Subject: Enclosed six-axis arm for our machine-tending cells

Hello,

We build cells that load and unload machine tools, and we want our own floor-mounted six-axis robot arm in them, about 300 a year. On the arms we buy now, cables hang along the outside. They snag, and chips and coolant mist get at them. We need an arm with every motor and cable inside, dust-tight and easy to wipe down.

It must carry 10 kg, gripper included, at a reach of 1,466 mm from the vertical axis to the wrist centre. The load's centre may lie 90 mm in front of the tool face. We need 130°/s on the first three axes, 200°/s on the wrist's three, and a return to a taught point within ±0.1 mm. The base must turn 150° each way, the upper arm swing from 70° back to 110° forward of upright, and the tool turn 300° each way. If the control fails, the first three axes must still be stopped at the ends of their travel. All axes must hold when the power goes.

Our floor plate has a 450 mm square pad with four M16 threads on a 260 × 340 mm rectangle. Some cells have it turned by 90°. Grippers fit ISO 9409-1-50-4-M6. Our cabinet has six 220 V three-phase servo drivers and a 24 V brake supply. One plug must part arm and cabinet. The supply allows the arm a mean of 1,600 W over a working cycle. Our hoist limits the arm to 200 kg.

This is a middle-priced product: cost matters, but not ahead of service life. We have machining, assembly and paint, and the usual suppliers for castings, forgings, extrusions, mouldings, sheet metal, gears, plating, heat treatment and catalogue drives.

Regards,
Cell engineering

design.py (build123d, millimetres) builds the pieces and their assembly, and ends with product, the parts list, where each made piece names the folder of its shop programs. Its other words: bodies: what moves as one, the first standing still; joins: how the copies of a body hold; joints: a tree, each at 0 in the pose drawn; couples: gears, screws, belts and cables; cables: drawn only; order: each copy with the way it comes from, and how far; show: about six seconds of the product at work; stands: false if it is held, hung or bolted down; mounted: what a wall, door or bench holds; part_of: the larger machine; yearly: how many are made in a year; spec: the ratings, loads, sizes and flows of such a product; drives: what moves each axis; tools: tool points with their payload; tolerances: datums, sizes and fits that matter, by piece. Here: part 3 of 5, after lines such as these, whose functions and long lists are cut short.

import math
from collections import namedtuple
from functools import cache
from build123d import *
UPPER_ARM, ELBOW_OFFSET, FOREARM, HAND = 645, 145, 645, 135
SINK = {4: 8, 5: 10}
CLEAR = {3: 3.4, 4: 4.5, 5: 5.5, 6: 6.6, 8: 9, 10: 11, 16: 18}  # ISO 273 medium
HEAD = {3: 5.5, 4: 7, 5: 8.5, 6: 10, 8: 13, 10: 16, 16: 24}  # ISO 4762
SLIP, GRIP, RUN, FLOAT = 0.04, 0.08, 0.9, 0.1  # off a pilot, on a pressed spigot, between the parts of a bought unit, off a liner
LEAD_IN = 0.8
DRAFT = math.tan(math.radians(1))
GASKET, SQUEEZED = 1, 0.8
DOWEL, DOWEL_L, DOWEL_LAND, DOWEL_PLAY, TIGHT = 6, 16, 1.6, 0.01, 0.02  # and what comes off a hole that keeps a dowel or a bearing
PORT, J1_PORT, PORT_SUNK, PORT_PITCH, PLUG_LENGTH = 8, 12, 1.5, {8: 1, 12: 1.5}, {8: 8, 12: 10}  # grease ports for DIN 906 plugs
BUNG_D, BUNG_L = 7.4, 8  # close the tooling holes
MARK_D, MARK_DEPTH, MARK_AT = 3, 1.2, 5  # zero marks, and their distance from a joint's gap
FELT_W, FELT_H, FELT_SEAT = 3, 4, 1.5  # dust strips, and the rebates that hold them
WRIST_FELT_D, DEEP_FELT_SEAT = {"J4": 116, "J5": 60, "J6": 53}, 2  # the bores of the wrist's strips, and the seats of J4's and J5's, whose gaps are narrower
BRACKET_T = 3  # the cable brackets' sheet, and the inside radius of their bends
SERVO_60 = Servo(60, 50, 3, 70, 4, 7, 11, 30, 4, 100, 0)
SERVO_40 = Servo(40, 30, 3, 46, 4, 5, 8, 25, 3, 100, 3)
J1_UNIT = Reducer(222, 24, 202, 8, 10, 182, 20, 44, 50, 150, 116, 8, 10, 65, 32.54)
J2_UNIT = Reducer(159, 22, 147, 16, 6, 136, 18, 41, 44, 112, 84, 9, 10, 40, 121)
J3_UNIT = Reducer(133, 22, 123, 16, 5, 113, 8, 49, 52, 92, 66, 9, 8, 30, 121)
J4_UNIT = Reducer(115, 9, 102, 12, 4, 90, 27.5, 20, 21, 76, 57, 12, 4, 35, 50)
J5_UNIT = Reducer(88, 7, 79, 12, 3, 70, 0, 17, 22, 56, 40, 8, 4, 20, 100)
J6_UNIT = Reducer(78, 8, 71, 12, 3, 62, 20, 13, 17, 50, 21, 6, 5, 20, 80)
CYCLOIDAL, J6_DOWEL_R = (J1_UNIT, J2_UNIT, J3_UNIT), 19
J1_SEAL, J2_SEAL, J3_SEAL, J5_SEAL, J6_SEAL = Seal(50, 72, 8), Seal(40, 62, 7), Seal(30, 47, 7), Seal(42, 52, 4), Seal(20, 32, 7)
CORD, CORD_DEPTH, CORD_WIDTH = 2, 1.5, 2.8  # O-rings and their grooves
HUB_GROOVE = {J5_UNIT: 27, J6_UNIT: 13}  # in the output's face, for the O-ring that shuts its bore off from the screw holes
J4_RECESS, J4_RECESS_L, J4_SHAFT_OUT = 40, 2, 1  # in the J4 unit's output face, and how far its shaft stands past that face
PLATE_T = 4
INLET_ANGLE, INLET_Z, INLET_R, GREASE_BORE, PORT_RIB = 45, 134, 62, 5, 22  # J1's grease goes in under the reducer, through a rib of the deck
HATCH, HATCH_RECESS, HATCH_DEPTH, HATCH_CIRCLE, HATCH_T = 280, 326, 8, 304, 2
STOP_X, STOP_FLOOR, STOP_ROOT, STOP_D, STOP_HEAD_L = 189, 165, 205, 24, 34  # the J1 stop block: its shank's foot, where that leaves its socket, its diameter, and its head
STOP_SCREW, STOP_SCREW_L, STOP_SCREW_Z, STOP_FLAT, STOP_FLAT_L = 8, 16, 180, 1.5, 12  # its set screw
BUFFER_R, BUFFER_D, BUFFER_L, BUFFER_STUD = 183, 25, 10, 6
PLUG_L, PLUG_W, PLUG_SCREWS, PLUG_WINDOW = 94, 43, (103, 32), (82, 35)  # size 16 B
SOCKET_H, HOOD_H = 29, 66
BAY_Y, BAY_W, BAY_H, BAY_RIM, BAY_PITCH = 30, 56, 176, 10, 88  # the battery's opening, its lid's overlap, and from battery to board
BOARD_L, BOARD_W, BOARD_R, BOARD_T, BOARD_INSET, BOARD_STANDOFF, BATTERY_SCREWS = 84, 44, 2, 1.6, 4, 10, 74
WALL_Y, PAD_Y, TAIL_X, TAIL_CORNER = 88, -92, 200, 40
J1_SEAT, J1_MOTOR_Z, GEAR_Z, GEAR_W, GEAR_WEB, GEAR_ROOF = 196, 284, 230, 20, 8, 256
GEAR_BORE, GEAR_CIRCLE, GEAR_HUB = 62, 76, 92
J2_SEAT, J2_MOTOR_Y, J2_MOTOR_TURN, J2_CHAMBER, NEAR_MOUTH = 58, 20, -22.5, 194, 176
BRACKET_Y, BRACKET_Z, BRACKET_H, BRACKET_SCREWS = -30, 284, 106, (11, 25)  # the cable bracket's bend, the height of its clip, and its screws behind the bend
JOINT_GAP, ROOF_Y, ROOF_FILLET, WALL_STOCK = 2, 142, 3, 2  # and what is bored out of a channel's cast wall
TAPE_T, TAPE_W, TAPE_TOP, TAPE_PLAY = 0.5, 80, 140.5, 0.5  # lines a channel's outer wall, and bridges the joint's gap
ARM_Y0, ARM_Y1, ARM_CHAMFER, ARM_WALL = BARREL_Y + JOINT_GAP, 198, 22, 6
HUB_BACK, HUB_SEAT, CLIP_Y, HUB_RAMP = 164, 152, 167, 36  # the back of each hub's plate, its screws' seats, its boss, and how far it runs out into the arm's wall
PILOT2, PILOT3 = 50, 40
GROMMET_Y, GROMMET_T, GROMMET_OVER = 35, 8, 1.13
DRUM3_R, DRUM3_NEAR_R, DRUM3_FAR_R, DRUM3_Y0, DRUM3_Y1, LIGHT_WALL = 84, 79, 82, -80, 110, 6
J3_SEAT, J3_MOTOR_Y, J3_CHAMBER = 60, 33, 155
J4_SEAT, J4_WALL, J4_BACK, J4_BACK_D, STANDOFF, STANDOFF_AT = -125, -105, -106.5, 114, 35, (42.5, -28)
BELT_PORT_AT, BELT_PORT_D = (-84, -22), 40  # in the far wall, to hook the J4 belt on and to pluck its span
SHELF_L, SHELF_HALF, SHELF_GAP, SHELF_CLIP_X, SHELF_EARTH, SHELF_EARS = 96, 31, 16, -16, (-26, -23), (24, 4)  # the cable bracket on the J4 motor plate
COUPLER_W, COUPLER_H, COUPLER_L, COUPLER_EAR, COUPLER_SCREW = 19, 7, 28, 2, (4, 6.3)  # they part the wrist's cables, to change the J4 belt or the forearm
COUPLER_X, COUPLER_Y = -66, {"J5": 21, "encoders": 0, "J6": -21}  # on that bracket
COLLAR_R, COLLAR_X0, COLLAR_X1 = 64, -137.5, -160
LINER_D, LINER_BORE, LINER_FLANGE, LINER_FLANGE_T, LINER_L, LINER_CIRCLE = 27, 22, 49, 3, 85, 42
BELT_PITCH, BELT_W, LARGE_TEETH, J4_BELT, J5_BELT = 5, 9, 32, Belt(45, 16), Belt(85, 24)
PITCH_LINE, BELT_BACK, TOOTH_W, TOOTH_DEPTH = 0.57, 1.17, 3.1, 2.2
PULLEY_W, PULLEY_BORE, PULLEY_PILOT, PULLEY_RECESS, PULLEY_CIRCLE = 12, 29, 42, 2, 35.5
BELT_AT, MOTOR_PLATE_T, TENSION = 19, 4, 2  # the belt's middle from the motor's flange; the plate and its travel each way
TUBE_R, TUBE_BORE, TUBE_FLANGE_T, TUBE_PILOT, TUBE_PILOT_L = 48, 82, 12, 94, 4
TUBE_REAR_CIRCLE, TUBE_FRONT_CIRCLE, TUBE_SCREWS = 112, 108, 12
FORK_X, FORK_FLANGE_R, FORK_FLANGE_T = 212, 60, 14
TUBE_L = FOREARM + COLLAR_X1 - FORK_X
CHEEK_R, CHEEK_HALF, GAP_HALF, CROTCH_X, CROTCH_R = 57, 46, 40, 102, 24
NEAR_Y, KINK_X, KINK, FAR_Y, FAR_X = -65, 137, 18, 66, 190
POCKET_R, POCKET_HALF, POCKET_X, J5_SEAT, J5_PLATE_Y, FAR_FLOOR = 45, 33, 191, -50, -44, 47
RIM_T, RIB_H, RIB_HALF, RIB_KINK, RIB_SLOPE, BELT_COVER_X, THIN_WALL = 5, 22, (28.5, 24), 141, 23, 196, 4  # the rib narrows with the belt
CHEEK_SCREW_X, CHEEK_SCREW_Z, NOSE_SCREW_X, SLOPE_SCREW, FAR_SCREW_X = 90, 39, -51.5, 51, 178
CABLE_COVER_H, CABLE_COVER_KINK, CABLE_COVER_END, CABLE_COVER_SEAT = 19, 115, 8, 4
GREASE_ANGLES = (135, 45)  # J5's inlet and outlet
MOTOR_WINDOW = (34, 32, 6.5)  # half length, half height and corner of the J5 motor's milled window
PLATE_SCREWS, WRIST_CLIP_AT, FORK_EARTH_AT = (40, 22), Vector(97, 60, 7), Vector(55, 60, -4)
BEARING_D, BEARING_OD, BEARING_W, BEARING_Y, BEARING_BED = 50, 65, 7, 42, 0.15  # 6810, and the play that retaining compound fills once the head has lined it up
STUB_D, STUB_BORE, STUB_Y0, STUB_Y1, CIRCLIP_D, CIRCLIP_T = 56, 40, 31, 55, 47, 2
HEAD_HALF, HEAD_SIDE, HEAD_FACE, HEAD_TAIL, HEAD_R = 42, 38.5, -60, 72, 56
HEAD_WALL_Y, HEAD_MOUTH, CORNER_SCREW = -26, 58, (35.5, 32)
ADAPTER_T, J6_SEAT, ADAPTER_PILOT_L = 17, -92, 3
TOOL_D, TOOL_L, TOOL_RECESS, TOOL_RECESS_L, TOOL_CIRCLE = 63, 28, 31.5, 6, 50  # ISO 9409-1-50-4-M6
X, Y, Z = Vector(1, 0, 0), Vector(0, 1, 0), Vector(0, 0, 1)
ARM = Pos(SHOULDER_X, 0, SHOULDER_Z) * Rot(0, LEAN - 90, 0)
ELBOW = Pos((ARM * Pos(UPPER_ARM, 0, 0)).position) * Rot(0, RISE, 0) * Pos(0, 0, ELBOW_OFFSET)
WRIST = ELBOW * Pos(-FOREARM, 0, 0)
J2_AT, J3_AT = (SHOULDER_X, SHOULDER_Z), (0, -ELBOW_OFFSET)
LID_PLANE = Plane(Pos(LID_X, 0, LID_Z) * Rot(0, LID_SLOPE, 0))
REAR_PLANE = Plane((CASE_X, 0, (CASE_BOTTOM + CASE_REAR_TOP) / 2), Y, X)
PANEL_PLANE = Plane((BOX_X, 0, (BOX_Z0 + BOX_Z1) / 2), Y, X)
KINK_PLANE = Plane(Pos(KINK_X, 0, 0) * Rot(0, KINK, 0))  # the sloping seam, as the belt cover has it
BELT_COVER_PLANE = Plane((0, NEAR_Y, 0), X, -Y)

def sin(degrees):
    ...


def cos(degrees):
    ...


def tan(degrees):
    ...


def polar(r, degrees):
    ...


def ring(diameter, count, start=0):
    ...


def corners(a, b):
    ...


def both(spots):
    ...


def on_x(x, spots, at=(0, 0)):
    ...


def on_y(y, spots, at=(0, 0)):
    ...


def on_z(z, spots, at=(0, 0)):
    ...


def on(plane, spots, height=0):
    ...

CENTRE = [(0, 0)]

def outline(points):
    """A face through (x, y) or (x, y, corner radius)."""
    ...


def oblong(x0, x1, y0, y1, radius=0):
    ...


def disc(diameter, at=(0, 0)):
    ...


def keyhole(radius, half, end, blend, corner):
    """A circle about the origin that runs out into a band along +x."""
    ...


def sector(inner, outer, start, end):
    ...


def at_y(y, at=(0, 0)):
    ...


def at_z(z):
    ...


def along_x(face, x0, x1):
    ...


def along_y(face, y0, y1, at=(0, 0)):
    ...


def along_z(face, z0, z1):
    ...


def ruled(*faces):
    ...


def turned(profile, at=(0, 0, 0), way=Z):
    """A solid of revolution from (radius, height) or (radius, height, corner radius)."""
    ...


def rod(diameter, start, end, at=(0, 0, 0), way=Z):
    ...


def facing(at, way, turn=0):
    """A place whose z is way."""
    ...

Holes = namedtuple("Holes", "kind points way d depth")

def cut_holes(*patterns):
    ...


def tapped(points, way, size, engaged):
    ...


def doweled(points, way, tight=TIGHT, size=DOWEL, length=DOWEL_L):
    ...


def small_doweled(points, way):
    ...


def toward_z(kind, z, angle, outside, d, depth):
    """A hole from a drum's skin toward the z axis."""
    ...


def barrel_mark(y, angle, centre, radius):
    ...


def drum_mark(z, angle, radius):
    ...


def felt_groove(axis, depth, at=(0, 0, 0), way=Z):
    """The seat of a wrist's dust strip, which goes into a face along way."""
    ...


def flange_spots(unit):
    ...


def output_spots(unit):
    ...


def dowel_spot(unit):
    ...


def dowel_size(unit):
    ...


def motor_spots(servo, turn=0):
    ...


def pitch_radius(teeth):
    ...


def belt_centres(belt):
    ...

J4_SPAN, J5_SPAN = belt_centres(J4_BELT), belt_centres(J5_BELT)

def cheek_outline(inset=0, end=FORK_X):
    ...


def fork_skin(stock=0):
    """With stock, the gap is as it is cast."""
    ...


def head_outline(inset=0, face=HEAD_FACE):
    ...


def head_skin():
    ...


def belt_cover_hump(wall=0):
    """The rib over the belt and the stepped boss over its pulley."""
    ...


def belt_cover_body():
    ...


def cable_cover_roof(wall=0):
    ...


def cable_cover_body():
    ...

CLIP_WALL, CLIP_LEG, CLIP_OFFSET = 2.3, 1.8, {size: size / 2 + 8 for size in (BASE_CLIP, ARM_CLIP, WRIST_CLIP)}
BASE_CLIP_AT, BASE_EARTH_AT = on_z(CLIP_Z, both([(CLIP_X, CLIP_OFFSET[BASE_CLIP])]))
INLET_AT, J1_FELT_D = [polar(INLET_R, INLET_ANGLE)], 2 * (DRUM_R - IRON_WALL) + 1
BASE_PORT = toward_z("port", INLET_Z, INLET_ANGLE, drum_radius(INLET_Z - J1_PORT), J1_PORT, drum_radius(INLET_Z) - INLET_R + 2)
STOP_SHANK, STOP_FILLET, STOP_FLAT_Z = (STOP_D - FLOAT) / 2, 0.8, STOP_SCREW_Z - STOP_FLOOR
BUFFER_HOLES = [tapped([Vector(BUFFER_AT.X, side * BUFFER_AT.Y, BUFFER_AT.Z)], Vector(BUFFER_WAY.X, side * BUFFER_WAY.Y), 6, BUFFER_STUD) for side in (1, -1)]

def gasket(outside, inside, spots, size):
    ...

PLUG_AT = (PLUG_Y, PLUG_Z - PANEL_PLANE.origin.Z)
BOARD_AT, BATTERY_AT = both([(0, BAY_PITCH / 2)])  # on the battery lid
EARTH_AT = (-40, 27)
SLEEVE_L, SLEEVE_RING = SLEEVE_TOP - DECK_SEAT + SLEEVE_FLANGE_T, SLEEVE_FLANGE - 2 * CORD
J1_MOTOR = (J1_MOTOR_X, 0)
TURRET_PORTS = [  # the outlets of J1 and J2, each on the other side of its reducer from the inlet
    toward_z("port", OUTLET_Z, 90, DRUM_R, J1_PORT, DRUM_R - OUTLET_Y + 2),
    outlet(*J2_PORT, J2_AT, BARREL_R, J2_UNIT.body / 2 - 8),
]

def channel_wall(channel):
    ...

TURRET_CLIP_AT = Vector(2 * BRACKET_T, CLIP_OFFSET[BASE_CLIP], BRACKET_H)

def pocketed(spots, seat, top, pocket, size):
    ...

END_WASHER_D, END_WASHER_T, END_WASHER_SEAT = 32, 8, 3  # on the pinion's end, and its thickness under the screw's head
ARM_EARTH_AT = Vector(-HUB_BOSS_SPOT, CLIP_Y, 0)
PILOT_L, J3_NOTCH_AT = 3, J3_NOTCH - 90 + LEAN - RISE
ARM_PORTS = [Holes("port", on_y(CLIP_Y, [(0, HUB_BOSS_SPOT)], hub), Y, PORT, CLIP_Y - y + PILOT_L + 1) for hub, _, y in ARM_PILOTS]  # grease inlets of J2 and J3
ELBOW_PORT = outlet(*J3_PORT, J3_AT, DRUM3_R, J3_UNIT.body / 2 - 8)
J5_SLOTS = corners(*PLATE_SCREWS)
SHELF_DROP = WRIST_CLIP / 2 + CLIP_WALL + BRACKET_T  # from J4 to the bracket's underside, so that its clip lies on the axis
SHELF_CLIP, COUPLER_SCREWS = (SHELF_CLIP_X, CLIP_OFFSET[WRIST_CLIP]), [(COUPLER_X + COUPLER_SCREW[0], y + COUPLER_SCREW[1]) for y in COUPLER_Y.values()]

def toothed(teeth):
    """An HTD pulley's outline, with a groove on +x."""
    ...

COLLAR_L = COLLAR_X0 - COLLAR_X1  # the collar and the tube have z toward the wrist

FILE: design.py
COLLAR_SEAT, COLLAR_FLOOR = COLLAR_X0 - (J4_SEAT - J4_UNIT.face), COLLAR_L - TUBE_PILOT_L - 1
TUBE_REAR, TUBE_FRONT = ring(TUBE_REAR_CIRCLE, TUBE_SCREWS, 15), ring(TUBE_FRONT_CIRCLE, TUBE_SCREWS, 15)
REAR_DOWEL, FRONT_DOWEL, LINER_SCREWS = [(0, TUBE_REAR_CIRCLE / 2)], [(0, TUBE_FRONT_CIRCLE / 2)], ring(LINER_CIRCLE, 3, 60)

COLLAR_HOLES = [
    Holes("drill", on_z(COLLAR_FLOOR, output_spots(J4_UNIT)), Z, CLEAR[4], COLLAR_FLOOR - COLLAR_SEAT),
    tapped(on_z(COLLAR_L, TUBE_REAR), Z, 5, 8),
    doweled(on_z(COLLAR_L, REAR_DOWEL), Z),
    small_doweled(on_z(COLLAR_SEAT, [(J4_UNIT.out_circle / 2, 0)]), -Z),
    tapped(on_z(COLLAR_FLOOR, LINER_SCREWS), Z, 3, 5),
]
COLLAR_MARK = drum_mark(MARK_AT, 180, COLLAR_R)
COLLAR_NECK = COLLAR_SEAT + J4_SHAFT_OUT + 1  # clear of the reducer's spinning shaft
COLLAR_FELT_R = WRIST_FELT_D["J4"] / 2 + FELT_W
COLLAR_BACK = [(COLLAR_FELT_R, 0), (COLLAR_FELT_R, DEEP_FELT_SEAT), (57, DEEP_FELT_SEAT), (57, COLLAR_SEAT)]
PILOT4_R, PILOT4_END, PILOT4_LEAD = (J4_RECESS - SLIP) / 2, COLLAR_SEAT - J4_RECESS_L + 0.3, 0.4
COLLAR_PILOT = [(PILOT4_R, COLLAR_SEAT), (PILOT4_R, PILOT4_END + PILOT4_LEAD), (PILOT4_R - PILOT4_LEAD, PILOT4_END)]
COLLAR_BORE = [(J4_UNIT.shaft / 2 + 0.7, PILOT4_END), (J4_UNIT.shaft / 2 + 0.7, COLLAR_NECK), (LINER_D / 2, COLLAR_NECK)]
COLLAR_FRONT = [(TUBE_PILOT / 2 + LEAD_IN, COLLAR_L), (TUBE_PILOT / 2, COLLAR_L - LEAD_IN), (TUBE_PILOT / 2, COLLAR_FLOOR), (LINER_D / 2 + 1, COLLAR_FLOOR), (LINER_D / 2, COLLAR_FLOOR - 1)]


def make_collar():
    with BuildPart() as collar:
        with BuildSketch(Plane.XZ):
            Polygon(*COLLAR_BACK, *COLLAR_PILOT, *COLLAR_BORE, *COLLAR_FRONT[::-1], (COLLAR_R - 0.5, COLLAR_L), (COLLAR_R, COLLAR_L - 0.5), (COLLAR_R, 0.5), (COLLAR_R - 0.5, 0), align=None)
        revolve(axis=Axis.Z)
        cut_holes(*COLLAR_HOLES, COLLAR_MARK)
    return collar.part


LINER_HOLES = Holes("drill", on_z(0, LINER_SCREWS), -Z, CLEAR[3], LINER_FLANGE_T)


def make_j4_cable_liner():
    inner, outer = LINER_BORE / 2, (LINER_D - FLOAT) / 2
    with BuildPart() as liner:
        with BuildSketch(Plane.XZ):
            Polygon((inner + 1, 0), (LINER_FLANGE / 2, 0), (LINER_FLANGE / 2, LINER_FLANGE_T), (outer, LINER_FLANGE_T),
                    (outer, LINER_L - 0.5), (outer - 0.5, LINER_L), (inner + 1, LINER_L), (inner, LINER_L - 1), (inner, 1), align=None)
        revolve(axis=Axis.Z)
        cut_holes(LINER_HOLES)
    return liner.part


TUBE_HOLES = [
    Holes("drill", on_z(0, TUBE_REAR), -Z, CLEAR[5], TUBE_FLANGE_T),
    Holes("drill", on_z(TUBE_L, TUBE_FRONT), Z, CLEAR[5], TUBE_FLANGE_T),
    doweled(on_z(0, REAR_DOWEL), -Z, 0),
    doweled(on_z(TUBE_L, FRONT_DOWEL), Z, 0),
]


def tube_end(flange):
    """One end's outline, from the bore outward, with heights from the flange's face."""
    pilot = (TUBE_PILOT - SLIP) / 2
    return [(TUBE_BORE / 2, -TUBE_PILOT_L), (pilot - LEAD_IN, -TUBE_PILOT_L), (pilot, LEAD_IN - TUBE_PILOT_L), (pilot, 0), (flange - 0.5, 0), (flange, 0.5), (flange, TUBE_FLANGE_T - 0.5), (flange - 0.5, TUBE_FLANGE_T)]


def make_forearm_tube():
    with BuildPart() as tube:
        profile = [*tube_end(COLLAR_R), (TUBE_R, TUBE_FLANGE_T, 3), (TUBE_R, TUBE_L - TUBE_FLANGE_T, 1.2), *[(r, TUBE_L - z) for r, z in tube_end(FORK_FLANGE_R)[::-1]]]
        revolve(Plane.XZ * outline(profile), Axis.Z)
        cut_holes(*TUBE_HOLES)
    return tube.part


NEAR_SCREWS = [(NOSE_SCREW_X, 0), *both([(CHEEK_SCREW_X, CHEEK_SCREW_Z)])]
SLOPE_SCREWS = both([(SLOPE_SCREW, CHEEK_SCREW_Z)])
FAR_SCREWS = NEAR_SCREWS + both([(FAR_SCREW_X, CHEEK_SCREW_Z)])
SLOPE_PLANE = Plane(BELT_COVER_PLANE.location * KINK_PLANE.location)
J5_MOTOR = (J5_SPAN, 0)
GREASE_WAYS = [Vector(cos(angle), 0, sin(angle)) for angle in GREASE_ANGLES]
GREASE_SEAT, GREASE_SPOT = CHEEK_R - 0.5, 14  # the radius of the plugs' seats, and how far outside that their spot faces begin
GREASE_AT = [way * GREASE_SEAT + Y * (J5_SEAT - J5_UNIT.flange_t / 2) for way in GREASE_WAYS]
GREASE_HOLES = [[Holes("sink", [at + way * GREASE_SPOT], way, 9, GREASE_SPOT), Holes("drill", [at], way, CLEAR[4], CHEEK_R - POCKET_R)]
                for at, way in zip(GREASE_AT, GREASE_WAYS)]  # a plug, or a long nipple or a drain tube in its place, goes through to the reducer's own port
FORK_HOLES = [
    Holes("sink", on_y(NEAR_Y, CENTRE), -Y, 2 * POCKET_R, J5_SEAT - NEAR_Y),
    Holes("seat", on_y(J5_SEAT, CENTRE), -Y, J5_UNIT.body, -J5_SEAT - GAP_HALF + 1),
    Holes("tap through", on_y(J5_SEAT, flange_spots(J5_UNIT)), -Y, 3, -J5_SEAT - GAP_HALF + 1),
    tapped(on_y(J5_PLATE_Y, J5_SLOTS, J5_MOTOR), -Y, 4, 6),
    tapped(on_y(NEAR_Y, NEAR_SCREWS), -Y, 4, 7),
    tapped(on(SLOPE_PLANE, SLOPE_SCREWS), SLOPE_PLANE.z_dir, 4, 7),
    Holes("seat", on_y(FAR_FLOOR + 3, CENTRE), Y, BEARING_OD + BEARING_BED, FAR_FLOOR + 4 - GAP_HALF),  # bored in line with the reducer's seat
    tapped(on_y(FAR_Y, FAR_SCREWS), Y, 4, 8),
    tapped([WRIST_CLIP_AT], Y, 5, 8.5),
    tapped([FORK_EARTH_AT], Y, 4, 8),
    Holes("seat", on_x(FORK_X, CENTRE), X, TUBE_PILOT, TUBE_PILOT_L + 1),
    tapped(on_x(FORK_X, TUBE_FRONT), X, 5, 8),
    doweled(on_x(FORK_X, FRONT_DOWEL), X),
]
FORK_MARK = barrel_mark(GAP_HALF + MARK_AT + 1, 90, (0, 0), CHEEK_R)


def far_pocket():
    return keyhole(POCKET_R, POCKET_HALF, FAR_X - 6, 20, 6)


def plate_pocket():
    return oblong(J5_SPAN - PLATE_SCREWS[0] - 12, POCKET_X, -POCKET_HALF, POCKET_HALF, 7)


def motor_window(stock=0):
    a, b, corner = MOTOR_WINDOW
    return oblong(J5_SPAN - a + stock, J5_SPAN + a - stock, stock - b, b - stock, corner)


@cache
def fork_room():
    with BuildPart() as room:
        add(along_y(oblong(CROTCH_X + 4.5, FAR_X - 4.5, 6 - CHEEK_HALF, CHEEK_HALF - 6, 6), J5_PLATE_Y + 6, FAR_Y - 14))
        add(rod(TUBE_BORE, FAR_X - 12, FORK_X + 1, way=X) & along_z(oblong(0, 300, J5_PLATE_Y + 6.5, 80), -80, 80))
        add(along_y(far_pocket(), FAR_FLOOR, FAR_Y + 1))
        add([rod(BEARING_OD + 14, FAR_FLOOR - 1, FAR_FLOOR + 3, way=Y), *[rod(14, 0, at.Y + 1 - FAR_FLOOR, at, -Y) for at in (WRIST_CLIP_AT, FORK_EARTH_AT)]], mode=Mode.SUBTRACT)
        add(along_y(keyhole(POCKET_R - 3, POCKET_HALF - 3, POCKET_X - 4, 20, 7), NEAR_Y - 1, J5_SEAT - 3))
        add(along_y(motor_window(WALL_STOCK), J5_SEAT - 4, J5_PLATE_Y + 8))
        add([rod(J5_UNIT.body - 6, J5_SEAT - 4, 5 - GAP_HALF, way=Y), rod(BEARING_OD - 9, GAP_HALF - 5, FAR_FLOOR + 4, way=Y)])
    return room.part


def make_wrist_fork():
    with BuildPart() as fork:
        add(fork_skin())
        add(fork_room(), mode=Mode.SUBTRACT)
        add([along_y(plate_pocket(), NEAR_Y, J5_PLATE_Y), along_y(motor_window(), J5_PLATE_Y, J5_PLATE_Y + 8)], mode=Mode.SUBTRACT)
        cut_holes(*FORK_HOLES, *GREASE_HOLES[0], *GREASE_HOLES[1], FORK_MARK)
    return fork.part


BELT_COVER_HOLES = [Holes("drill", on_z(0, NEAR_SCREWS), -Z, CLEAR[4], RIM_T + 2), Holes("drill", on(KINK_PLANE, SLOPE_SCREWS), -KINK_PLANE.z_dir, CLEAR[4], RIM_T + 1)]


def make_belt_cover():
    with BuildPart() as cover:
        add(belt_cover_body())
        add(belt_cover_hump(THIN_WALL), mode=Mode.SUBTRACT)
        cut_holes(*BELT_COVER_HOLES)
    return cover.part


def belt_gasket_blank():
    length = KINK_X + (BELT_COVER_X - KINK_X) / cos(KINK)
    return gasket(cheek_outline(0, length), keyhole(POCKET_R, POCKET_HALF, length - 6, 20, 7), NEAR_SCREWS + [(KINK_X + a, b) for a, b in SLOPE_SCREWS], 4)


def make_belt_gasket():  # cut flat, it lies over the kink of the seam
    blank = belt_gasket_blank()
    with BuildPart() as seal:
        add(blank & along_z(oblong(-80, KINK_X, -80, 80), 0, GASKET))
        revolve(seal.faces().group_by(Axis.X)[-1], Axis((KINK_X, 0, 0), Y), KINK)
        add(KINK_PLANE.location * Pos(-KINK_X, 0, 0) * (blank & along_z(oblong(KINK_X, 300, -80, 80), 0, GASKET)))
    return seal.part


CABLE_COVER_HOLES = pocketed(FAR_SCREWS, CABLE_COVER_SEAT, CABLE_COVER_H, SINK[4], 4)


@cache
def cable_cover_room():
    return ruled(at_z(0) * keyhole(POCKET_R - 1, POCKET_HALF - 1, FAR_X - 6, 20, 6), at_z(CABLE_COVER_H) * keyhole(POCKET_R - 2, POCKET_HALF - 2, FAR_X - 7, 21, 6)) & cable_cover_roof(THIN_WALL)


def make_cable_cover():
    with BuildPart() as cover:
        add(cable_cover_body())
        add(cable_cover_room(), mode=Mode.SUBTRACT)
        cut_holes(*CABLE_COVER_HOLES)
    return cover.part


def make_cable_cover_gasket():
    return gasket(cheek_outline(0, FAR_X), far_pocket(), FAR_SCREWS, 4)


# ================================================================ wrist head
J5_FACE = J5_SEAT - J5_UNIT.flange_t + J5_UNIT.face
HEAD_HOLES = [
    Holes("seat", on_y(-HEAD_SIDE, CENTRE), -Y, J5_UNIT.out, HEAD_SIDE + J5_FACE),
    Holes("drill", on_y(J5_FACE, output_spots(J5_UNIT)), -Y, CLEAR[4], HEAD_WALL_Y + 2 - J5_FACE),
    Holes("seat", on_y(HEAD_SIDE, CENTRE), Y, STUB_D, HEAD_SIDE - STUB_Y0),
    Holes("sink", on_y(HEAD_WALL_Y + 2, CENTRE), Y, 50, 2),
    Holes("seat", on_z(HEAD_FACE, CENTRE), -Z, HEAD_MOUTH, 14),
    tapped(on_z(HEAD_FACE, corners(*CORNER_SCREW)), -Z, 4, 8),
    small_doweled(on_y(J5_FACE, dowel_spot(J5_UNIT)), -Y),
]
HEAD_MARK = barrel_mark(HEAD_SIDE - MARK_AT, 180, (0, 0), HEAD_R - DRAFT * HEAD_SIDE)


@cache
def head_room():
    with BuildPart() as room:
        add([along_y(head_outline(LIGHT_WALL, HEAD_FACE + 14), HEAD_WALL_Y + 2, STUB_Y0 - 3), rod(2 * (HEAD_R - 7), HEAD_WALL_Y + 2, STUB_Y0 - 3, way=Y)])
        add([rod(HEAD_MOUTH - 5, HEAD_FACE - 1, HEAD_FACE + 16), rod(STUB_D - 4, STUB_Y0 - 5, HEAD_SIDE + 1, way=Y)])
        add(rod(HEAD_MOUTH, HEAD_FACE + 14, HEAD_FACE + 22))
    return room.part


def make_wrist_head():
    with BuildPart() as head:
        add(head_skin())
        add(head_room(), mode=Mode.SUBTRACT)
        cut_holes(*HEAD_HOLES, HEAD_MARK)
        add(felt_groove("J5", DEEP_FELT_SEAT, (0, -HEAD_SIDE, 0), Y), mode=Mode.SUBTRACT)
    return head.part


STUB_L, STUB_SHOULDER = STUB_Y1 - STUB_Y0, BEARING_Y - STUB_Y0
STUB_GROOVE = STUB_SHOULDER + BEARING_W


def make_j5_stub():
    inner, big, seat, groove = STUB_BORE / 2, (STUB_D + GRIP) / 2, (BEARING_D + 0.01) / 2, CIRCLIP_D / 2
    with BuildPart() as stub:
        with BuildSketch(Plane.XZ):
            Polygon((inner + 1, 0), (big - 0.5, 0), (big, 0.5), (big, STUB_SHOULDER - 1), (big - 1, STUB_SHOULDER), (seat, STUB_SHOULDER), (seat, STUB_GROOVE), (groove, STUB_GROOVE), (groove, STUB_GROOVE + 2.15),
                    (seat, STUB_GROOVE + 2.15), (seat, STUB_L - LEAD_IN), (seat - LEAD_IN, STUB_L), (inner + 1, STUB_L), (inner, STUB_L - 1), (inner, 1), align=None)
        revolve(axis=Axis.Z)
    return stub.part


def make_stub_grommet():  # grips J6's leads at the inner end of their coil
    with BuildPart() as block:
        with BuildSketch():
            Circle(STUB_BORE / 2 + 0.5)
            for name, x in IN_STUB.items():
                with Locations((x, -STUB_LANE)):
                    Circle(CABLE_D[name] / 2, mode=Mode.SUBTRACT)
                    Rectangle(1, STUB_BORE, align=(Align.CENTER, Align.MAX), mode=Mode.SUBTRACT)
        extrude(amount=GROMMET_T)
    return block.part


ADAPTER_L = HEAD_FACE - J6_SEAT  # the adapter has z toward the tool, from the head's face
ADAPTER_SEAT, ADAPTER_FLOOR = 12, ADAPTER_L - J6_UNIT.back - 1
J6_MOTOR_SCREWS = motor_spots(SERVO_40)[::2]
ADAPTER_HOLES = [
    *pocketed(corners(*CORNER_SCREW), ADAPTER_SEAT, ADAPTER_T, SINK[4], 4),
    Holes("seat", on_z(ADAPTER_L, CENTRE), Z, J6_UNIT.body, J6_UNIT.back + 1),
    tapped(on_z(ADAPTER_L, flange_spots(J6_UNIT)), Z, 3, 8),
    Holes("seat", on_z(-ADAPTER_PILOT_L, CENTRE), -Z, SERVO_40.pilot, ADAPTER_PILOT_L + ADAPTER_FLOOR),
    tapped(on_z(-ADAPTER_PILOT_L, J6_MOTOR_SCREWS), -Z, 4, 7),
    Holes("seat", on_z(ADAPTER_FLOOR, CENTRE), Z, J6_SEAL.bore, J6_SEAL.width),
]
ADAPTER_MARK = drum_mark(ADAPTER_L - MARK_AT, 270, HEAD_SIDE - 0.25)


def adapter_outline():
    return oblong(-HEAD_HALF, HEAD_HALF, -HEAD_SIDE, HEAD_SIDE, 3)


def make_j6_adapter():
    with BuildPart() as adapter:
        extrude(adapter_outline(), ADAPTER_T, dir=Z)
        add([rod(2 * HEAD_SIDE - 0.5, ADAPTER_T, ADAPTER_L), rod(HEAD_MOUTH - SLIP, -ADAPTER_PILOT_L, 0)])
        cut_holes(*ADAPTER_HOLES, ADAPTER_MARK)
    return adapter.part


TOOL_SEAT, TOOL_SCREW_SEAT = 2, 16.5
TOOL_HOLES = [
    Holes("sink", on_z(TOOL_L - TOOL_RECESS_L, output_spots(J6_UNIT)), Z, 9, TOOL_L - TOOL_RECESS_L - TOOL_SCREW_SEAT),
    Holes("drill", on_z(TOOL_SCREW_SEAT, output_spots(J6_UNIT)), Z, CLEAR[5], TOOL_SCREW_SEAT - TOOL_SEAT),
    tapped(on_z(TOOL_L, ring(TOOL_CIRCLE, 4, 45)), Z, 6, 9),
    Holes("ream", on_z(TOOL_L, ring(TOOL_CIRCLE, 1)), Z, 6, 8),
    small_doweled(on_z(TOOL_SEAT, dowel_spot(J6_UNIT)), -Z),
]
TOOL_MARK = drum_mark(MARK_AT, 270, TOOL_D / 2)


def make_tool_flange():  # ISO 9409-1-50-4-M6
    with BuildPart() as flange:
        Cylinder(TOOL_D / 2, TOOL_L, align=(Align.CENTER, Align.CENTER, Align.MIN))
        chamfer(flange.edges().filter_by(GeomType.CIRCLE), 1)
        cut_holes(Holes("seat", on_z(TOOL_L, CENTRE), Z, TOOL_RECESS, TOOL_RECESS_L), Holes("seat", on_z(0, CENTRE), -Z, J6_UNIT.out, TOOL_SEAT), *TOOL_HOLES, TOOL_MARK)
        add(felt_groove("J6", FELT_SEAT), mode=Mode.SUBTRACT)
    return flange.part


# ================================================================ bought parts
@cache
def make_screw(size, length):  # ISO 4762
    tip, head, key = min(0.6, 0.12 * size), HEAD[size] / 2, {3: 2.5, 4: 3, 5: 4, 6: 5, 8: 6, 10: 8, 16: 14}[size]
    with BuildPart() as screw:
        add(turned([(0, -length), (size / 2 - tip, -length), (size / 2, tip - length), (size / 2, 0), (head, 0), (head, 0.9 * size), (head - 0.09 * size, size), (0, size)]))
        with BuildSketch(at_z(size)):
            RegularPolygon(key / 2, 6, major_radius=False)
        extrude(amount=-0.55 * size, mode=Mode.SUBTRACT)
    return screw.part


def make_set_screw(size, length):  # ISO 4026
    tip = min(0.6, 0.12 * size)
    with BuildPart() as screw:
        add(turned([(0, -length), (size / 2 - tip, -length), (size / 2, tip - length), (size / 2, 0), (0, 0)]))
        with BuildSketch():
            RegularPolygon(size / 4, 6, major_radius=False)
        extrude(amount=-min(length / 2, 0.7 * size), mode=Mode.SUBTRACT)
    return screw.part


def make_diamond_pin(size, length):  # a pilot centres each joint, so the two lands of the pin's head bear only in the way of turning
    r, head, half = size / 2, (size - DOWEL_PLAY) / 2, length / 2
    tip = DOWEL_LAND / 2 + head * tan(25)
    flank = outline([(tip - size * tan(25), size), (tip, 0), (tip - size * tan(25), -size), (size, -size), (size, size)])
    with BuildPart() as pin:
        add(turned([(0, 0), (head - 0.6, 0), (head, 0.6), (head, half - 1), (r - 0.5, half - 1), (r - 0.5, half), (r, half), (r, length - 0.6), (r - 0.6, length), (0, length)]))
        add([Rot(0, 0, turn) * along_z(flank, 0, half) for turn in (0, 180)], mode=Mode.SUBTRACT)
    return pin.part


def make_sleeve(bore, outside, length):  # washers and strips
    with BuildPart() as sleeve:
        with BuildSketch():
            Circle(outside / 2)
            Circle(bore / 2, mode=Mode.SUBTRACT)
        extrude(amount=length)
    return sleeve.part


def make_taper_plug(size):  # DIN 906, with its thread at the middle diameter of its taper
    with BuildPart() as plug:
        Cylinder(size / 2, PLUG_LENGTH[size], align=(Align.CENTER, Align.CENTER, Align.MAX))
        chamfer(plug.edges().filter_by(GeomType.CIRCLE), 0.6 * PORT_PITCH[size])
        with BuildSketch():
            RegularPolygon(size / 4, 6, major_radius=False)
        extrude(amount=-PLUG_LENGTH[size] / 2, mode=Mode.SUBTRACT)
    return plug.part


def make_bung():
    return turned([(0, 0), (BUNG_D / 2 - 1, 0), (BUNG_D / 2, 2), (BUNG_D / 2, BUNG_L), (0, BUNG_L)])


def make_belt_port_plug():
    r = BELT_PORT_D / 2
    return turned([(0, -LIGHT_WALL), (r - 0.5, -LIGHT_WALL), (r + 0.5, 2 - LIGHT_WALL), (r + 0.5, 0), (r + 3, 0), (r + 3, 2, 1), (0, 2)])


def make_stud_buffer():
    return turned([(0, -BUFFER_STUD), (3, -BUFFER_STUD), (3, 0), (BUFFER_D / 2, 0), (BUFFER_D / 2, BUFFER_L, 1), (0, BUFFER_L)])


FELT_BORES = {"J1": J1_FELT_D, "J2": J2_CHAMBER, "J3": J3_CHAMBER, **WRIST_FELT_D}


def make_felt_ring(axis):  # wound into its rebate
    return make_sleeve(FELT_BORES[axis], FELT_BORES[axis] + 2 * FELT_W, FELT_H)


def make_wall_tape(channel):  # its ends butt behind the loops
    return along_z(sector(channel_wall(channel) - TAPE_T, channel_wall(channel), 0.5, 359.5), -TAPE_W, 0)


def make_coupler():  # plug and socket, mated; the socket has the ear
    a, b = COUPLER_SCREW
    with BuildPart() as coupler:
        add([along_x(oblong(-COUPLER_W / 2, COUPLER_W / 2, 0, COUPLER_H, 1), -COUPLER_L, 0), along_z(oblong(-2, 2 * a, 2 * b - COUPLER_W / 2, COUPLER_W / 2, 1), 0, COUPLER_EAR)])
        add(rod(CLEAR[3], 0, COUPLER_EAR, (a, b, 0)), mode=Mode.SUBTRACT)
    return coupler.part


Standoff = namedtuple("Standoff", "size flats length stud thread")
BOARD_POST, MOTOR_POST = Standoff(3, 5.5, BOARD_STANDOFF, PLATE_T, 6), Standoff(5, 10, STANDOFF, 8, 10)


def make_standoff(post):
    with BuildPart() as standoff:
        with BuildSketch():
            RegularPolygon(post.flats / 2, 6, major_radius=False, rotation=30)
        extrude(amount=post.length)
        add(rod(post.size, -post.stud, 0))
        add(rod(post.size, post.length - post.thread, post.length), mode=Mode.SUBTRACT)
    return standoff.part


def make_end_washer(size):  # set in flange sealant, it shuts the pinion's keyway off from the grease
    with BuildPart() as washer:
        with BuildSketch():
            Circle(END_WASHER_D / 2)
            Circle(CLEAR[size] / 2, mode=Mode.SUBTRACT)
        extrude(amount=-END_WASHER_T)
        cut_holes(Holes("sink", on_z(-END_WASHER_T, CENTRE), -Z, HEAD[size] + 1, END_WASHER_T - END_WASHER_SEAT))
    return washer.part


def make_shaft_seal(seal):  # DIN 3760 A, open side up
    r, outer, w = seal.shaft / 2, seal.bore / 2, seal.width
    return turned([(r + 1.5, 0), (outer - 0.6, 0), (outer, 0.7), (outer, w - 0.7), (outer - 0.6, w), (outer - 2.2, w), (outer - 2.4, 2), (r + 2.4, 2), (r + 2.4, w - 0.4), (r + 1.6, w - 0.4), (r, 0.72 * w), (r + 1.4, 2)])


def cord_bore(unit):
    return unit.body - 2 * CORD_DEPTH


O_RINGS = {"J1 O-ring": cord_bore(J1_UNIT), "J2 O-ring": cord_bore(J2_UNIT), "J3 O-ring": cord_bore(J3_UNIT), "J6 O-ring": cord_bore(J6_UNIT),
           "Sleeve O-ring": SLEEVE_RING, "Inlet O-ring": GREASE_BORE + 1.5, "J2 hub O-ring": PILOT2 - 5, "J3 hub O-ring": PILOT3 - 5,
           "J5 hub O-ring": HUB_GROOVE[J5_UNIT] - 5, "J6 hub O-ring": HUB_GROOVE[J6_UNIT] - 5}


def make_o_ring(name):
    return Torus((O_RINGS[name] + CORD) / 2, CORD / 2)


def make_bearing_ring(outer):
    pitch = (BEARING_D + BEARING_OD) / 2
    bore, outside = (pitch + RUN / 2, BEARING_OD) if outer else (BEARING_D, pitch - RUN / 2)
    return turned([(bore / 2, 0.3), (bore / 2 + 0.3, 0), (outside / 2 - 0.3, 0), (outside / 2, 0.3), (outside / 2, BEARING_W - 0.3), (outside / 2 - 0.3, BEARING_W), (bore / 2 + 0.3, BEARING_W), (bore / 2, BEARING_W - 0.3)])


def make_circlip():  # DIN 471
    inner = CIRCLIP_D / 2
    with BuildPart() as circlip:
        with BuildSketch():
            with Locations((0, 1)):
                Circle(inner + 4.1)
            with Locations((0, -inner - 2)):
                RectangleRounded(16.3, 9, 1)
            Circle(inner, mode=Mode.SUBTRACT)
            with Locations((0, -inner)):
                Rectangle(6.3, 20, mode=Mode.SUBTRACT)
            with Locations((-5.6, -inner - 3.8), (5.6, -inner - 3.8)):
                Circle(1.25, mode=Mode.SUBTRACT)
        extrude(amount=CIRCLIP_T)
    return circlip.part


def make_p_clip(size):  # its screw is on z and its loop at -x, open along y
    offset, r = CLIP_OFFSET[size], size / 2 + CLIP_WALL
    with BuildPart() as clip:
        add([along_y(disc(2 * r, (-offset, r)), -7.2, 7.2), along_z(outline([(-offset - 1, -6), (6, -6, 4.8), (6, 6, 4.8), (-offset - 1, 6)]), 0, CLIP_LEG)])
        add([along_y(disc(size, (-offset, r)), -8, 8), rod(5.3, 0, CLIP_LEG)], mode=Mode.SUBTRACT)
    return clip.part


LUG_T, LUG_L, LUG_D, LOCK_WASHER = 0.8, 18, 4.5, (4.1, 7, 1.2)


def make_ring_terminal():
    with BuildPart() as terminal:
        add([along_z(keyhole(4, 2, 9, 2, 0.5), 0, LUG_T), rod(LUG_D, 8, LUG_L, (0, 0, LUG_D / 2), X)])
        Hole(4.3 / 2)
    return terminal.part


# ---------------------------------------------------------------- servo motors: flange on z = 0, shaft up, sockets toward +x
SOCKET_W, SOCKET_MOUTH, SOCKET_DEPTH = 19.5, (17, 5), 3  # the room for one lead's plug, and the keyed mouth for its nose


def servo_lengths(servo):
    """Where the stator, the brake and the plug end."""
    return -round(0.55 * servo.length), -round(0.75 * servo.length), 8 - servo.length


def servo_section(servo):
    half, notch = servo.square / 2, servo.circle / 2 * cos(45) - HEAD[servo.screw] / 2 - 1.5
    quarter = [(half, -notch, 1), (half, notch, 1), (notch, notch, servo.screw / 2 + 1)]
    return outline([(a * cos(t) - b * sin(t), a * sin(t) + b * cos(t), r) for t in (0, 90, 180, 270) for a, b, r in quarter])


def socket_place(servo, side):
    """The power socket is on one side and the encoder's on the other: abreast or, on the smallest motor, across its cap."""
    out = Pos(0.405 * servo.square, 0, servo_lengths(servo)[2])
    return Rot(0, 0, 90 * side) * out if servo is SERVO_40 else Pos(0, side * SOCKET_W / 2, 0) * out


def plug_at(servo, side):
    return socket_place(servo, side).position + Z * SOCKET_DEPTH


def rotor_profile(servo, gap=0):
    stator = servo_lengths(servo)[0]
    core, collar, shaft = 0.27 * servo.square + gap, servo.shaft / 2 + 3 + gap, servo.shaft / 2 + gap
    return [(0, 6 - servo.length - gap), (shaft, 6 - servo.length - gap), (shaft, stator + 8 - gap), (core, stator + 8 - gap), (core, gap - servo.flange - 4), (collar, gap - servo.flange - 4),
            (collar, servo.pilot_l + 0.5), (0, servo.pilot_l + 0.5)]


def make_motor_stator(servo):
    pilot = (servo.pilot - SLIP) / 2
    with BuildPart() as stator:
        with BuildSketch():
            Rectangle(servo.square, servo.square)
            Circle(servo.circle / 2 + 1.3 * servo.screw, mode=Mode.INTERSECT)
            with Locations(*motor_spots(servo)):
                Circle(CLEAR[servo.screw] / 2, mode=Mode.SUBTRACT)
        extrude(amount=-servo.flange)
        add([along_z(servo_section(servo), servo_lengths(servo)[0], -servo.flange), turned([(0, 0), (pilot, 0), (pilot, servo.pilot_l - 0.5), (pilot - 0.5, servo.pilot_l), (0, servo.pilot_l)])])
        add(turned(rotor_profile(servo, RUN / 2)), mode=Mode.SUBTRACT)
    return stator.part


def make_motor_brake(servo):
    stator, brake, _ = servo_lengths(servo)
    with BuildPart() as case:
        extrude(at_z(brake) * servo_section(servo), stator - brake, dir=Z)
        add(turned(rotor_profile(servo, RUN / 2)), mode=Mode.SUBTRACT)
    return case.part


def make_motor_encoder(servo):
    _, brake, plug = servo_lengths(servo)
    cap, rim, (long, wide) = 0.31 * servo.square, 0.095 * servo.square, (size / 2 for size in SOCKET_MOUTH)
    with BuildPart() as encoder:
        add(turned([(0, -servo.length), (cap, -servo.length, 3), (cap, brake), (0, brake)]))
        for side in (1, -1):
            add(socket_place(servo, side) * along_z(oblong(-rim - 3, rim, -SOCKET_W / 2, SOCKET_W / 2), 0, brake - plug))
            key = outline([(-wide, -side * long), (wide, -side * long), (wide, side * (long - 2)), (wide - 2, side * long), (-wide, side * long)])
            add(socket_place(servo, side) * along_z(key, 0, SOCKET_DEPTH), mode=Mode.SUBTRACT)
        add(turned(rotor_profile(servo, RUN / 2)), mode=Mode.SUBTRACT)
    return encoder.part


def make_motor_rotor(servo):
    r, end = servo.shaft / 2, servo.shaft_l
    with BuildPart() as rotor:
        add([turned(rotor_profile(servo)), turned([(0, 0), (r - SLIP / 4, 0), (r - SLIP / 4, end - 0.5), (r - 0.5, end), (0, end)])])
        add(along_z(oblong(0, r + 0.38 * servo.key, SLIP / 4 - servo.key / 2, servo.key / 2 - SLIP / 4), round(0.3 * end), end - 2))  # DIN 6885
        if servo.end_screw:
            add(rod(servo.end_screw, end - END_THREAD, end), mode=Mode.SUBTRACT)
    return rotor.part


def keyed_bore(servo, z0, z1):
    return [rod(servo.shaft, z0, z1), along_z(oblong(0, servo.shaft / 2 + 0.46 * servo.key, -servo.key / 2, servo.key / 2), z0, z1)]


# ---------------------------------------------------------------- reducers: case, output and input
END_THREAD, INPUT_THREAD, J5_SUNK, END_WALL = 20, 4.5, 3.2, 9
J5_PORTS = [toward_z("sink", J5_UNIT.flange_t / 2, -angle, J5_UNIT.flange / 2, 4, 9) for angle in GREASE_ANGLES]
J5_PORT_END = J5_UNIT.out / 2 + 1  # the radius at which its grease ports open into the gear
J4_INPUT_END, J5_INPUT_END = -J4_UNIT.back - 6, -3


def output_thread(unit):
    return {J1_UNIT: 22, J2_UNIT: 22, J3_UNIT: 18, J4_UNIT: 6, J6_UNIT: 12}.get(unit, 10)


def case_floor(unit):
    return {J5_UNIT: 6, J6_UNIT: -8}.get(unit, 2)


def make_reducer_case(unit):
    pilot, flange, rim = (unit.body - SLIP) / 2, unit.flange / 2, (unit.out + RUN) / 2
    bore = ((PULLEY_PILOT if unit is J5_UNIT else unit.shaft) + RUN) / 2
    back = [(bore, -unit.back), (pilot - 0.5, -unit.back), (pilot, 0.5 - unit.back), (pilot, 0)] if unit.back else [(bore, 0)]
    with BuildPart() as case:
        add(turned([*back, (flange, 0), (flange, unit.flange_t), (pilot, unit.flange_t), (pilot, unit.front - 0.5), (pilot - 0.5, unit.front), (rim, unit.front), (rim, case_floor(unit)), (bore, case_floor(unit))]))
        cut_holes(Holes("drill", on_z(unit.flange_t, flange_spots(unit)), Z, CLEAR[unit.screw], unit.flange_t))
        if unit in (*CYCLOIDAL, J6_UNIT):
            add(turned([(r, -unit.back / 2 + side * CORD_WIDTH / 2) for r, side in ((cord_bore(unit) / 2, -1), (flange, -1), (flange, 1), (cord_bore(unit) / 2, 1))]), mode=Mode.SUBTRACT)
        if unit is J5_UNIT:
            cut_holes(Holes("sink", on_z(0, flange_spots(unit)), -Z, 6, J5_SUNK), Holes("sink", on_z(0, CENTRE), -Z, J5_SEAL.bore, J5_SEAL.width), *J5_PORTS,
                      *[port._replace(d=2, depth=flange - J5_PORT_END) for port in J5_PORTS], Holes("sink", on_z(case_floor(unit) + 2, [polar(J5_PORT_END, -angle) for angle in GREASE_ANGLES]), Z, 3, 6))
    return case.part

def make_reducer_output(unit):
    r, bore, low = (unit.out - SLIP) / 2, (SERVO_40.shaft if unit is J6_UNIT else unit.shaft + RUN) / 2, case_floor(unit) + 0.3
    with BuildPart() as output:
        add(turned([(bore, low), (r, low), (r, unit.face - 0.5), (r - 0.5, unit.face), (bore, unit.face)]))
        cut_holes(Holes("sink", on_z(unit.face, output_spots(unit)), Z, unit.out_screw, output_thread(unit)))
        cut_holes(Holes("sink", on_z(unit.face, dowel_spot(unit)), Z, dowel_size(unit)[0], dowel_size(unit)[1] / 2 + 0.1))
        if unit is J1_UNIT:  # the grease way to the discs
            cut_holes(Holes("drill", on_z(unit.face, [polar(INLET_R, -INLET_ANGLE)]), Z, GREASE_BORE, unit.face))
        if unit is J6_UNIT:
            add(rod(unit.shaft + RUN, low, 0.4), mode=Mode.SUBTRACT)
        if unit in (J2_UNIT, J3_UNIT):
            cut_holes(Holes("seat", on_z(unit.face, CENTRE), Z, PILOT2 if unit is J2_UNIT else PILOT3, PILOT_L + CORD_DEPTH))
        if unit in HUB_GROOVE:
            cut_holes(Holes("sink", on_z(unit.face, CENTRE), Z, HUB_GROOVE[unit], CORD_DEPTH))
        if unit is J4_UNIT:
            cut_holes(Holes("sink", on_z(unit.face, CENTRE), Z, J4_RECESS, J4_RECESS_L))
    return output.part


def make_j1_input():
    bore, shaft, spigot, seat = J1_SEAL.shaft / 2 + 2, J1_UNIT.shaft / 2, (GEAR_BORE - SLIP) / 2, J1_SEAT - GEAR_Z
    with BuildPart() as hub:
        add(turned([(bore, seat - 6), (spigot, seat - 6), (spigot, seat), (GEAR_HUB / 2, seat), (GEAR_HUB / 2, -J1_UNIT.back - 1), (shaft, -J1_UNIT.back - 1), (shaft, J1_UNIT.front), (bore, J1_UNIT.front)]))
        cut_holes(Holes("sink", on_z(seat, ring(GEAR_CIRCLE, 6)), -Z, 6, 10))
    return hub.part


def input_gear_end(servo):
    """The face under the end screw, from the motor's flange."""
    return servo.shaft_l + 1 + END_WALL


def make_input_gear(unit, servo):
    r, start, end = unit.shaft / 2, servo.pilot_l + 0.5, input_gear_end(servo)
    with BuildPart() as gear:
        add(turned([(0, start), (r - 0.5, start), (r, start + 1), (r, end), (0, end)]))
        add([*keyed_bore(servo, start, end - END_WALL), rod(CLEAR[servo.end_screw], start, end)], mode=Mode.SUBTRACT)
    return gear.part


def make_pulley_shaft(unit, end, bore):
    """J4's is hollow for the cables; J5's is solid, and has a track for its seal."""
    hub, r = (PULLEY_PILOT - SLIP) / 2, unit.shaft / 2
    step, tip = (-unit.back - 0.4, unit.face + J4_SHAFT_OUT) if unit is J4_UNIT else (case_floor(unit) - 0.4, unit.face - 2)
    with BuildPart() as shaft:
        track = [(hub, -0.5), (J5_SEAL.shaft / 2, 0), (J5_SEAL.shaft / 2, step)] if unit is J5_UNIT else [(hub, step)]
        add(turned([(bore / 2, end), (hub, end), *track, (r, step), (r, tip), (bore / 2, tip)]))
        cut_holes(Holes("sink", on_z(end, ring(PULLEY_CIRCLE, 6)), -Z, 3, INPUT_THREAD + 1))
    return shaft.part


# ---------------------------------------------------------------- belt drives
PULLEY_FACE, PULLEY_RIM, PULLEY_HUB, PULLEY_HUB_L = 10.5, 2.5, 21, 7.5
SET_SCREW_Z = BELT_AT - PULLEY_FACE / 2 - 1 - PULLEY_HUB_L / 2


def make_motor_pulley(belt):
    low, high, rim = BELT_AT - PULLEY_FACE / 2, BELT_AT + PULLEY_FACE / 2, round(2 * pitch_radius(belt.small) + PULLEY_RIM)
    with BuildPart() as pulley:
        extrude(at_z(low) * toothed(belt.small), PULLEY_FACE, dir=Z)
        add([rod(rim, low - 1, low), rod(rim, high, high + 1), rod(PULLEY_HUB, low - 1 - PULLEY_HUB_L, low - 1)])
        add([*keyed_bore(SERVO_60, 0, high + 1), rod(4, 0, PULLEY_HUB, (0, 0, SET_SCREW_Z), Y)], mode=Mode.SUBTRACT)
    return pulley.part


def make_belt(belt):
    """Round the large pulley at the origin and the small one on +x."""
    span, teeth = belt_centres(belt), belt.teeth
    angle = 90 - math.degrees(math.asin((pitch_radius(LARGE_TEETH) - pitch_radius(belt.small)) / span))

    def loop(offset):
        large, small = (lambda a, r=pitch_radius(n) + offset, x=x: Vector(*polar(r, a)) + X * x for n, x in ((LARGE_TEETH, 0), (belt.small, span)))
        return Wire([Edge.make_three_point_arc(large(180), large(135), large(angle)), Edge.make_line(large(angle), small(angle)), Edge.make_three_point_arc(small(angle), small(0), small(-angle)),
                     Edge.make_line(small(-angle), large(-angle)), Edge.make_three_point_arc(large(-angle), large(-135), large(180))])
    line, tooth = loop(0), [(-1.6, 0), (-1.35, 1), (-0.6, 1.9), (0.6, 1.9), (1.35, 1), (1.6, 0)]
    inside = [line.position_at(k / teeth) + line.tangent_at(k / teeth) * along + line.tangent_at(k / teeth).cross(Z) * (PITCH_LINE + depth) for k in range(teeth) for along, depth in tooth]
    return along_z(Face(loop(BELT_BACK), [Wire.make_polygon(inside)]), -BELT_W / 2, BELT_W / 2)


# ---------------------------------------------------------------- plug and battery, on z = 0
SOCKET_FLANGE, INSERT_L, LEVER_AT, GLAND_D, GLAND_L, GLAND_BORE = 4, 16, 22, 36, 26, 26


def make_socket():
    with BuildPart() as socket:
        with BuildSketch():
            RectangleRounded(PLUG_W, PLUG_SCREWS[0] + 10, 4)
            with Locations(*corners(PLUG_SCREWS[1] / 2, PLUG_SCREWS[0] / 2)):
                Circle(CLEAR[4] / 2, mode=Mode.SUBTRACT)
        extrude(amount=SOCKET_FLANGE)
        with BuildSketch():
            RectangleRounded(PLUG_W, PLUG_L, 5)
        extrude(amount=SOCKET_H)
        with BuildSketch():  # the contact insert
            RectangleRounded(PLUG_WINDOW[1] - 1, PLUG_WINDOW[0] - 2, 2)
        extrude(amount=-INSERT_L)
    return socket.part


def make_hood():
    with BuildPart() as hood:
        with BuildSketch(at_z(SOCKET_H)):
            RectangleRounded(PLUG_W, PLUG_L, 5)
        with BuildSketch(at_z(SOCKET_H + HOOD_H)):
            RectangleRounded(PLUG_W - 2, PLUG_L - 10, 5)
        loft()
    return hood.part


def make_hood_lever():
    half, end = PLUG_W / 2, PLUG_L / 2
    cheek = outline([(LEVER_AT - 9, SOCKET_H - 20, 6), (end + 5, SOCKET_H - 14, 3), (end + 5, SOCKET_H + 2, 3), (LEVER_AT + 6, SOCKET_H + 18, 8), (LEVER_AT - 9, SOCKET_H + 18, 7)])
    with BuildPart() as lever:
        add(along_x(cheek, -half - 3, half + 3))
        add(along_z(oblong(-half, half, -end, end), 0, 2 * SOCKET_H), mode=Mode.SUBTRACT)
        add([rod(8, half + 3, half + 5, (0, LEVER_AT, SOCKET_H + 9), side * X) for side in (1, -1)])
    return lever.part


def make_gland():
    top, r = SOCKET_H + HOOD_H, GLAND_D / 2
    with BuildPart() as gland:
        with BuildSketch(at_z(top)):
            RegularPolygon(r + 2, 6, major_radius=False, rotation=30)
        extrude(amount=6)
        add(turned([(0, top), (r, top), (r, top + GLAND_L, 4), (0, top + GLAND_L)]))
        Hole(GLAND_BORE / 2)
    return gland.part


BATTERY_W, BATTERY_L, BATTERY_H, BATTERY_EAR = 34, 60, 19, 2


def make_battery():
    with BuildPart() as battery:
        with BuildSketch():
            SlotOverall(BATTERY_SCREWS + 10, 10, rotation=90)
            with Locations(*both([(0, BATTERY_SCREWS / 2)])):
                Circle(CLEAR[3] / 2, mode=Mode.SUBTRACT)
        extrude(amount=BATTERY_EAR)
        with BuildSketch():
            RectangleRounded(BATTERY_W, BATTERY_L, 3)
        extrude(amount=BATTERY_H)
    return battery.part


# ================================================================ places
FLOOR = Location()
SEAM = Pos(0, 0, (SQUEEZED - GASKET) / 2)  # a gasket on its seam
OVER = Pos(0, 0, SQUEEZED)  # the lid on that gasket
HATCH_PLACE = facing((0, 0, HATCH_DEPTH), -Z)
PANEL = PANEL_PLANE.location * OVER
SOCKET = PANEL * Pos(*PLUG_AT, PLATE_T)
BAY_SEAM = PANEL * Pos(BAY_Y, 0, PLATE_T)
BAY = BAY_SEAM * OVER
BOARD = BAY * Pos(*BOARD_AT, -BOARD_STANDOFF) * Rot(0, 180, 0) * Rot(0, 0, 90)
BATTERY = BAY * Pos(*BATTERY_AT) * Rot(0, 180, 0)
TURRET_BRACKET = Pos(0, BRACKET_Y, BRACKET_Z) * Rot(0, 0, 90)
J1_GEARING, J1_DRIVE = facing((0, 0, J1_SEAT), -Z), facing((*J1_MOTOR, J1_MOTOR_Z), -Z)
J2_GEARING, J2_OUTPUT = facing(on_y(J2_SEAT, [J2_AT])[0], Y), ARM * facing((0, J2_SEAT, 0), Y)
J2_DRIVE = facing(on_y(J2_MOTOR_Y, [J2_AT])[0], Y, -J2_MOTOR_TURN)
J3_GEARING, J3_OUTPUT = ELBOW * facing(on_y(J3_SEAT, [J3_AT])[0], Y), ARM * facing((UPPER_ARM, J3_SEAT, 0), Y)
J3_DRIVE = ELBOW * facing(on_y(J3_MOTOR_Y, [J3_AT])[0], Y, -90)
J4_GEARING = ELBOW * facing((J4_SEAT, 0, 0), -X)
J4_PLATE_X = J4_BACK + STANDOFF
J4_DRIVE = ELBOW * facing((J4_PLATE_X + MOTOR_PLATE_T, 0, -J4_SPAN), -X, -90)
J5_GEARING = WRIST * facing((0, J5_SEAT - J5_UNIT.flange_t, 0), Y)
J5_DRIVE = WRIST * facing((J5_SPAN, J5_PLATE_Y, 0), -Y)
J6_GEARING, J6_DRIVE = WRIST * facing((0, 0, J6_SEAT), -Z), WRIST * facing((0, 0, HEAD_FACE + ADAPTER_PILOT_L), -Z, 90)
HALF_TURN, QUARTER_TURN = Rot(0, 0, 180), Rot(0, 0, 90)
J4_ROTOR, J5_ROTOR = (place * Rot(0, 0, 180 / belt.small) for place, belt in ((J4_DRIVE, J4_BELT), (J5_DRIVE, J5_BELT)))
ELBOW_BRACKET = ELBOW * Pos(J4_PLATE_X + MOTOR_PLATE_T + 2 * BRACKET_T, 0, -SHELF_DROP) * HALF_TURN
EARTHS = [PANEL * facing((*EARTH_AT, 0), -Z), facing(BASE_EARTH_AT, -Z), ARM * facing(ARM_EARTH_AT, Y, 180),
          ELBOW_BRACKET * facing((*SHELF_EARTH, BRACKET_T), Z, 180), WRIST * facing(FORK_EARTH_AT, Y)]  # of plate, base, upper arm, elbow and fork
COUPLERS = {name: ELBOW_BRACKET * Pos(COUPLER_X, y, BRACKET_T) for name, y in COUPLER_Y.items()}
J4_PULLEY, J5_PULLEY = (place * facing((0, 0, end + PULLEY_RECESS), -Z) for place, end in ((J4_GEARING, J4_INPUT_END), (J5_GEARING, J5_INPUT_END)))
SET_SCREW = facing((0, (SERVO_60.shaft - SLIP / 2) / 2 + 5, SET_SCREW_Z), Y)
COLLAR, TUBE = (ELBOW * facing((x, 0, 0), -X, 180) for x in (COLLAR_X0, COLLAR_X1))
SHOULDER_SEAM, CAP_SEAM = at_y(PAD_Y, J2_AT).location, ELBOW * at_y(DRUM3_Y0, J3_AT).location
TURRET_SEAM, ELBOW_SEAM = LID_PLANE.location, ELBOW * REAR_PLANE.location
HUB2_SEAM, HUB3_SEAM = (ARM * facing((x, ARM_Y1, 0), Y) for x in (0, UPPER_ARM))
BELT_SEAM, CABLE_SEAM = WRIST * BELT_COVER_PLANE.location, WRIST * facing((0, FAR_Y, 0), Y)
BELT_GASKET, BELT_COVER = (BELT_SEAM * Pos(lift.position.Z * tan(KINK / 2), 0, 0) * lift for lift in (SEAM, OVER))
ADAPTER, TOOL = (WRIST * facing((0, 0, z), -Z) for z in (HEAD_FACE, TOOL_L - HAND))
BASE_CLIPS = [facing(BASE_CLIP_AT, -Z, -90), TURRET_BRACKET * facing(TURRET_CLIP_AT, X)]  # a pair holds each run that twists or hangs free
ARM_CLIPS = [ARM * facing((x, CLIP_Y, 0), Y, -90) for x in (0, UPPER_ARM)]
WRIST_CLIPS = [ELBOW_BRACKET * facing((*SHELF_CLIP, BRACKET_T), Z, 90), WRIST * facing(WRIST_CLIP_AT, Y, -90)]
STOP_PLACE = Pos(STOP_X, 0, STOP_FLOOR)
STOP_SCREW_PLACE = STOP_PLACE * facing((STOP_D / 2 - STOP_FLAT + STOP_SCREW_L, 0, STOP_FLAT_Z), X)
BUFFERS = [STOP_PLACE * facing(holes.points[0], holes.way) for holes in BUFFER_HOLES]
PLUGS = [frame * facing(point - holes.way * PORT_SUNK, holes.way) for frame, patterns in ((FLOOR, [BASE_PORT, *TURRET_PORTS]), (ARM, ARM_PORTS), (ELBOW, [ELBOW_PORT])) for holes in patterns for point in holes.points]
HOUSINGS = {"J2": ("turret", FLOOR, J2_AT), "J3": ("elbow", ELBOW, J3_AT)}  # the body that has the channel, its frame, and the joint's place in that


def in_housing(axis, y, angle=0):
    _, frame, centre = HOUSINGS[axis]
    return frame * at_y(y, centre).location * Rot(0, 0, angle)
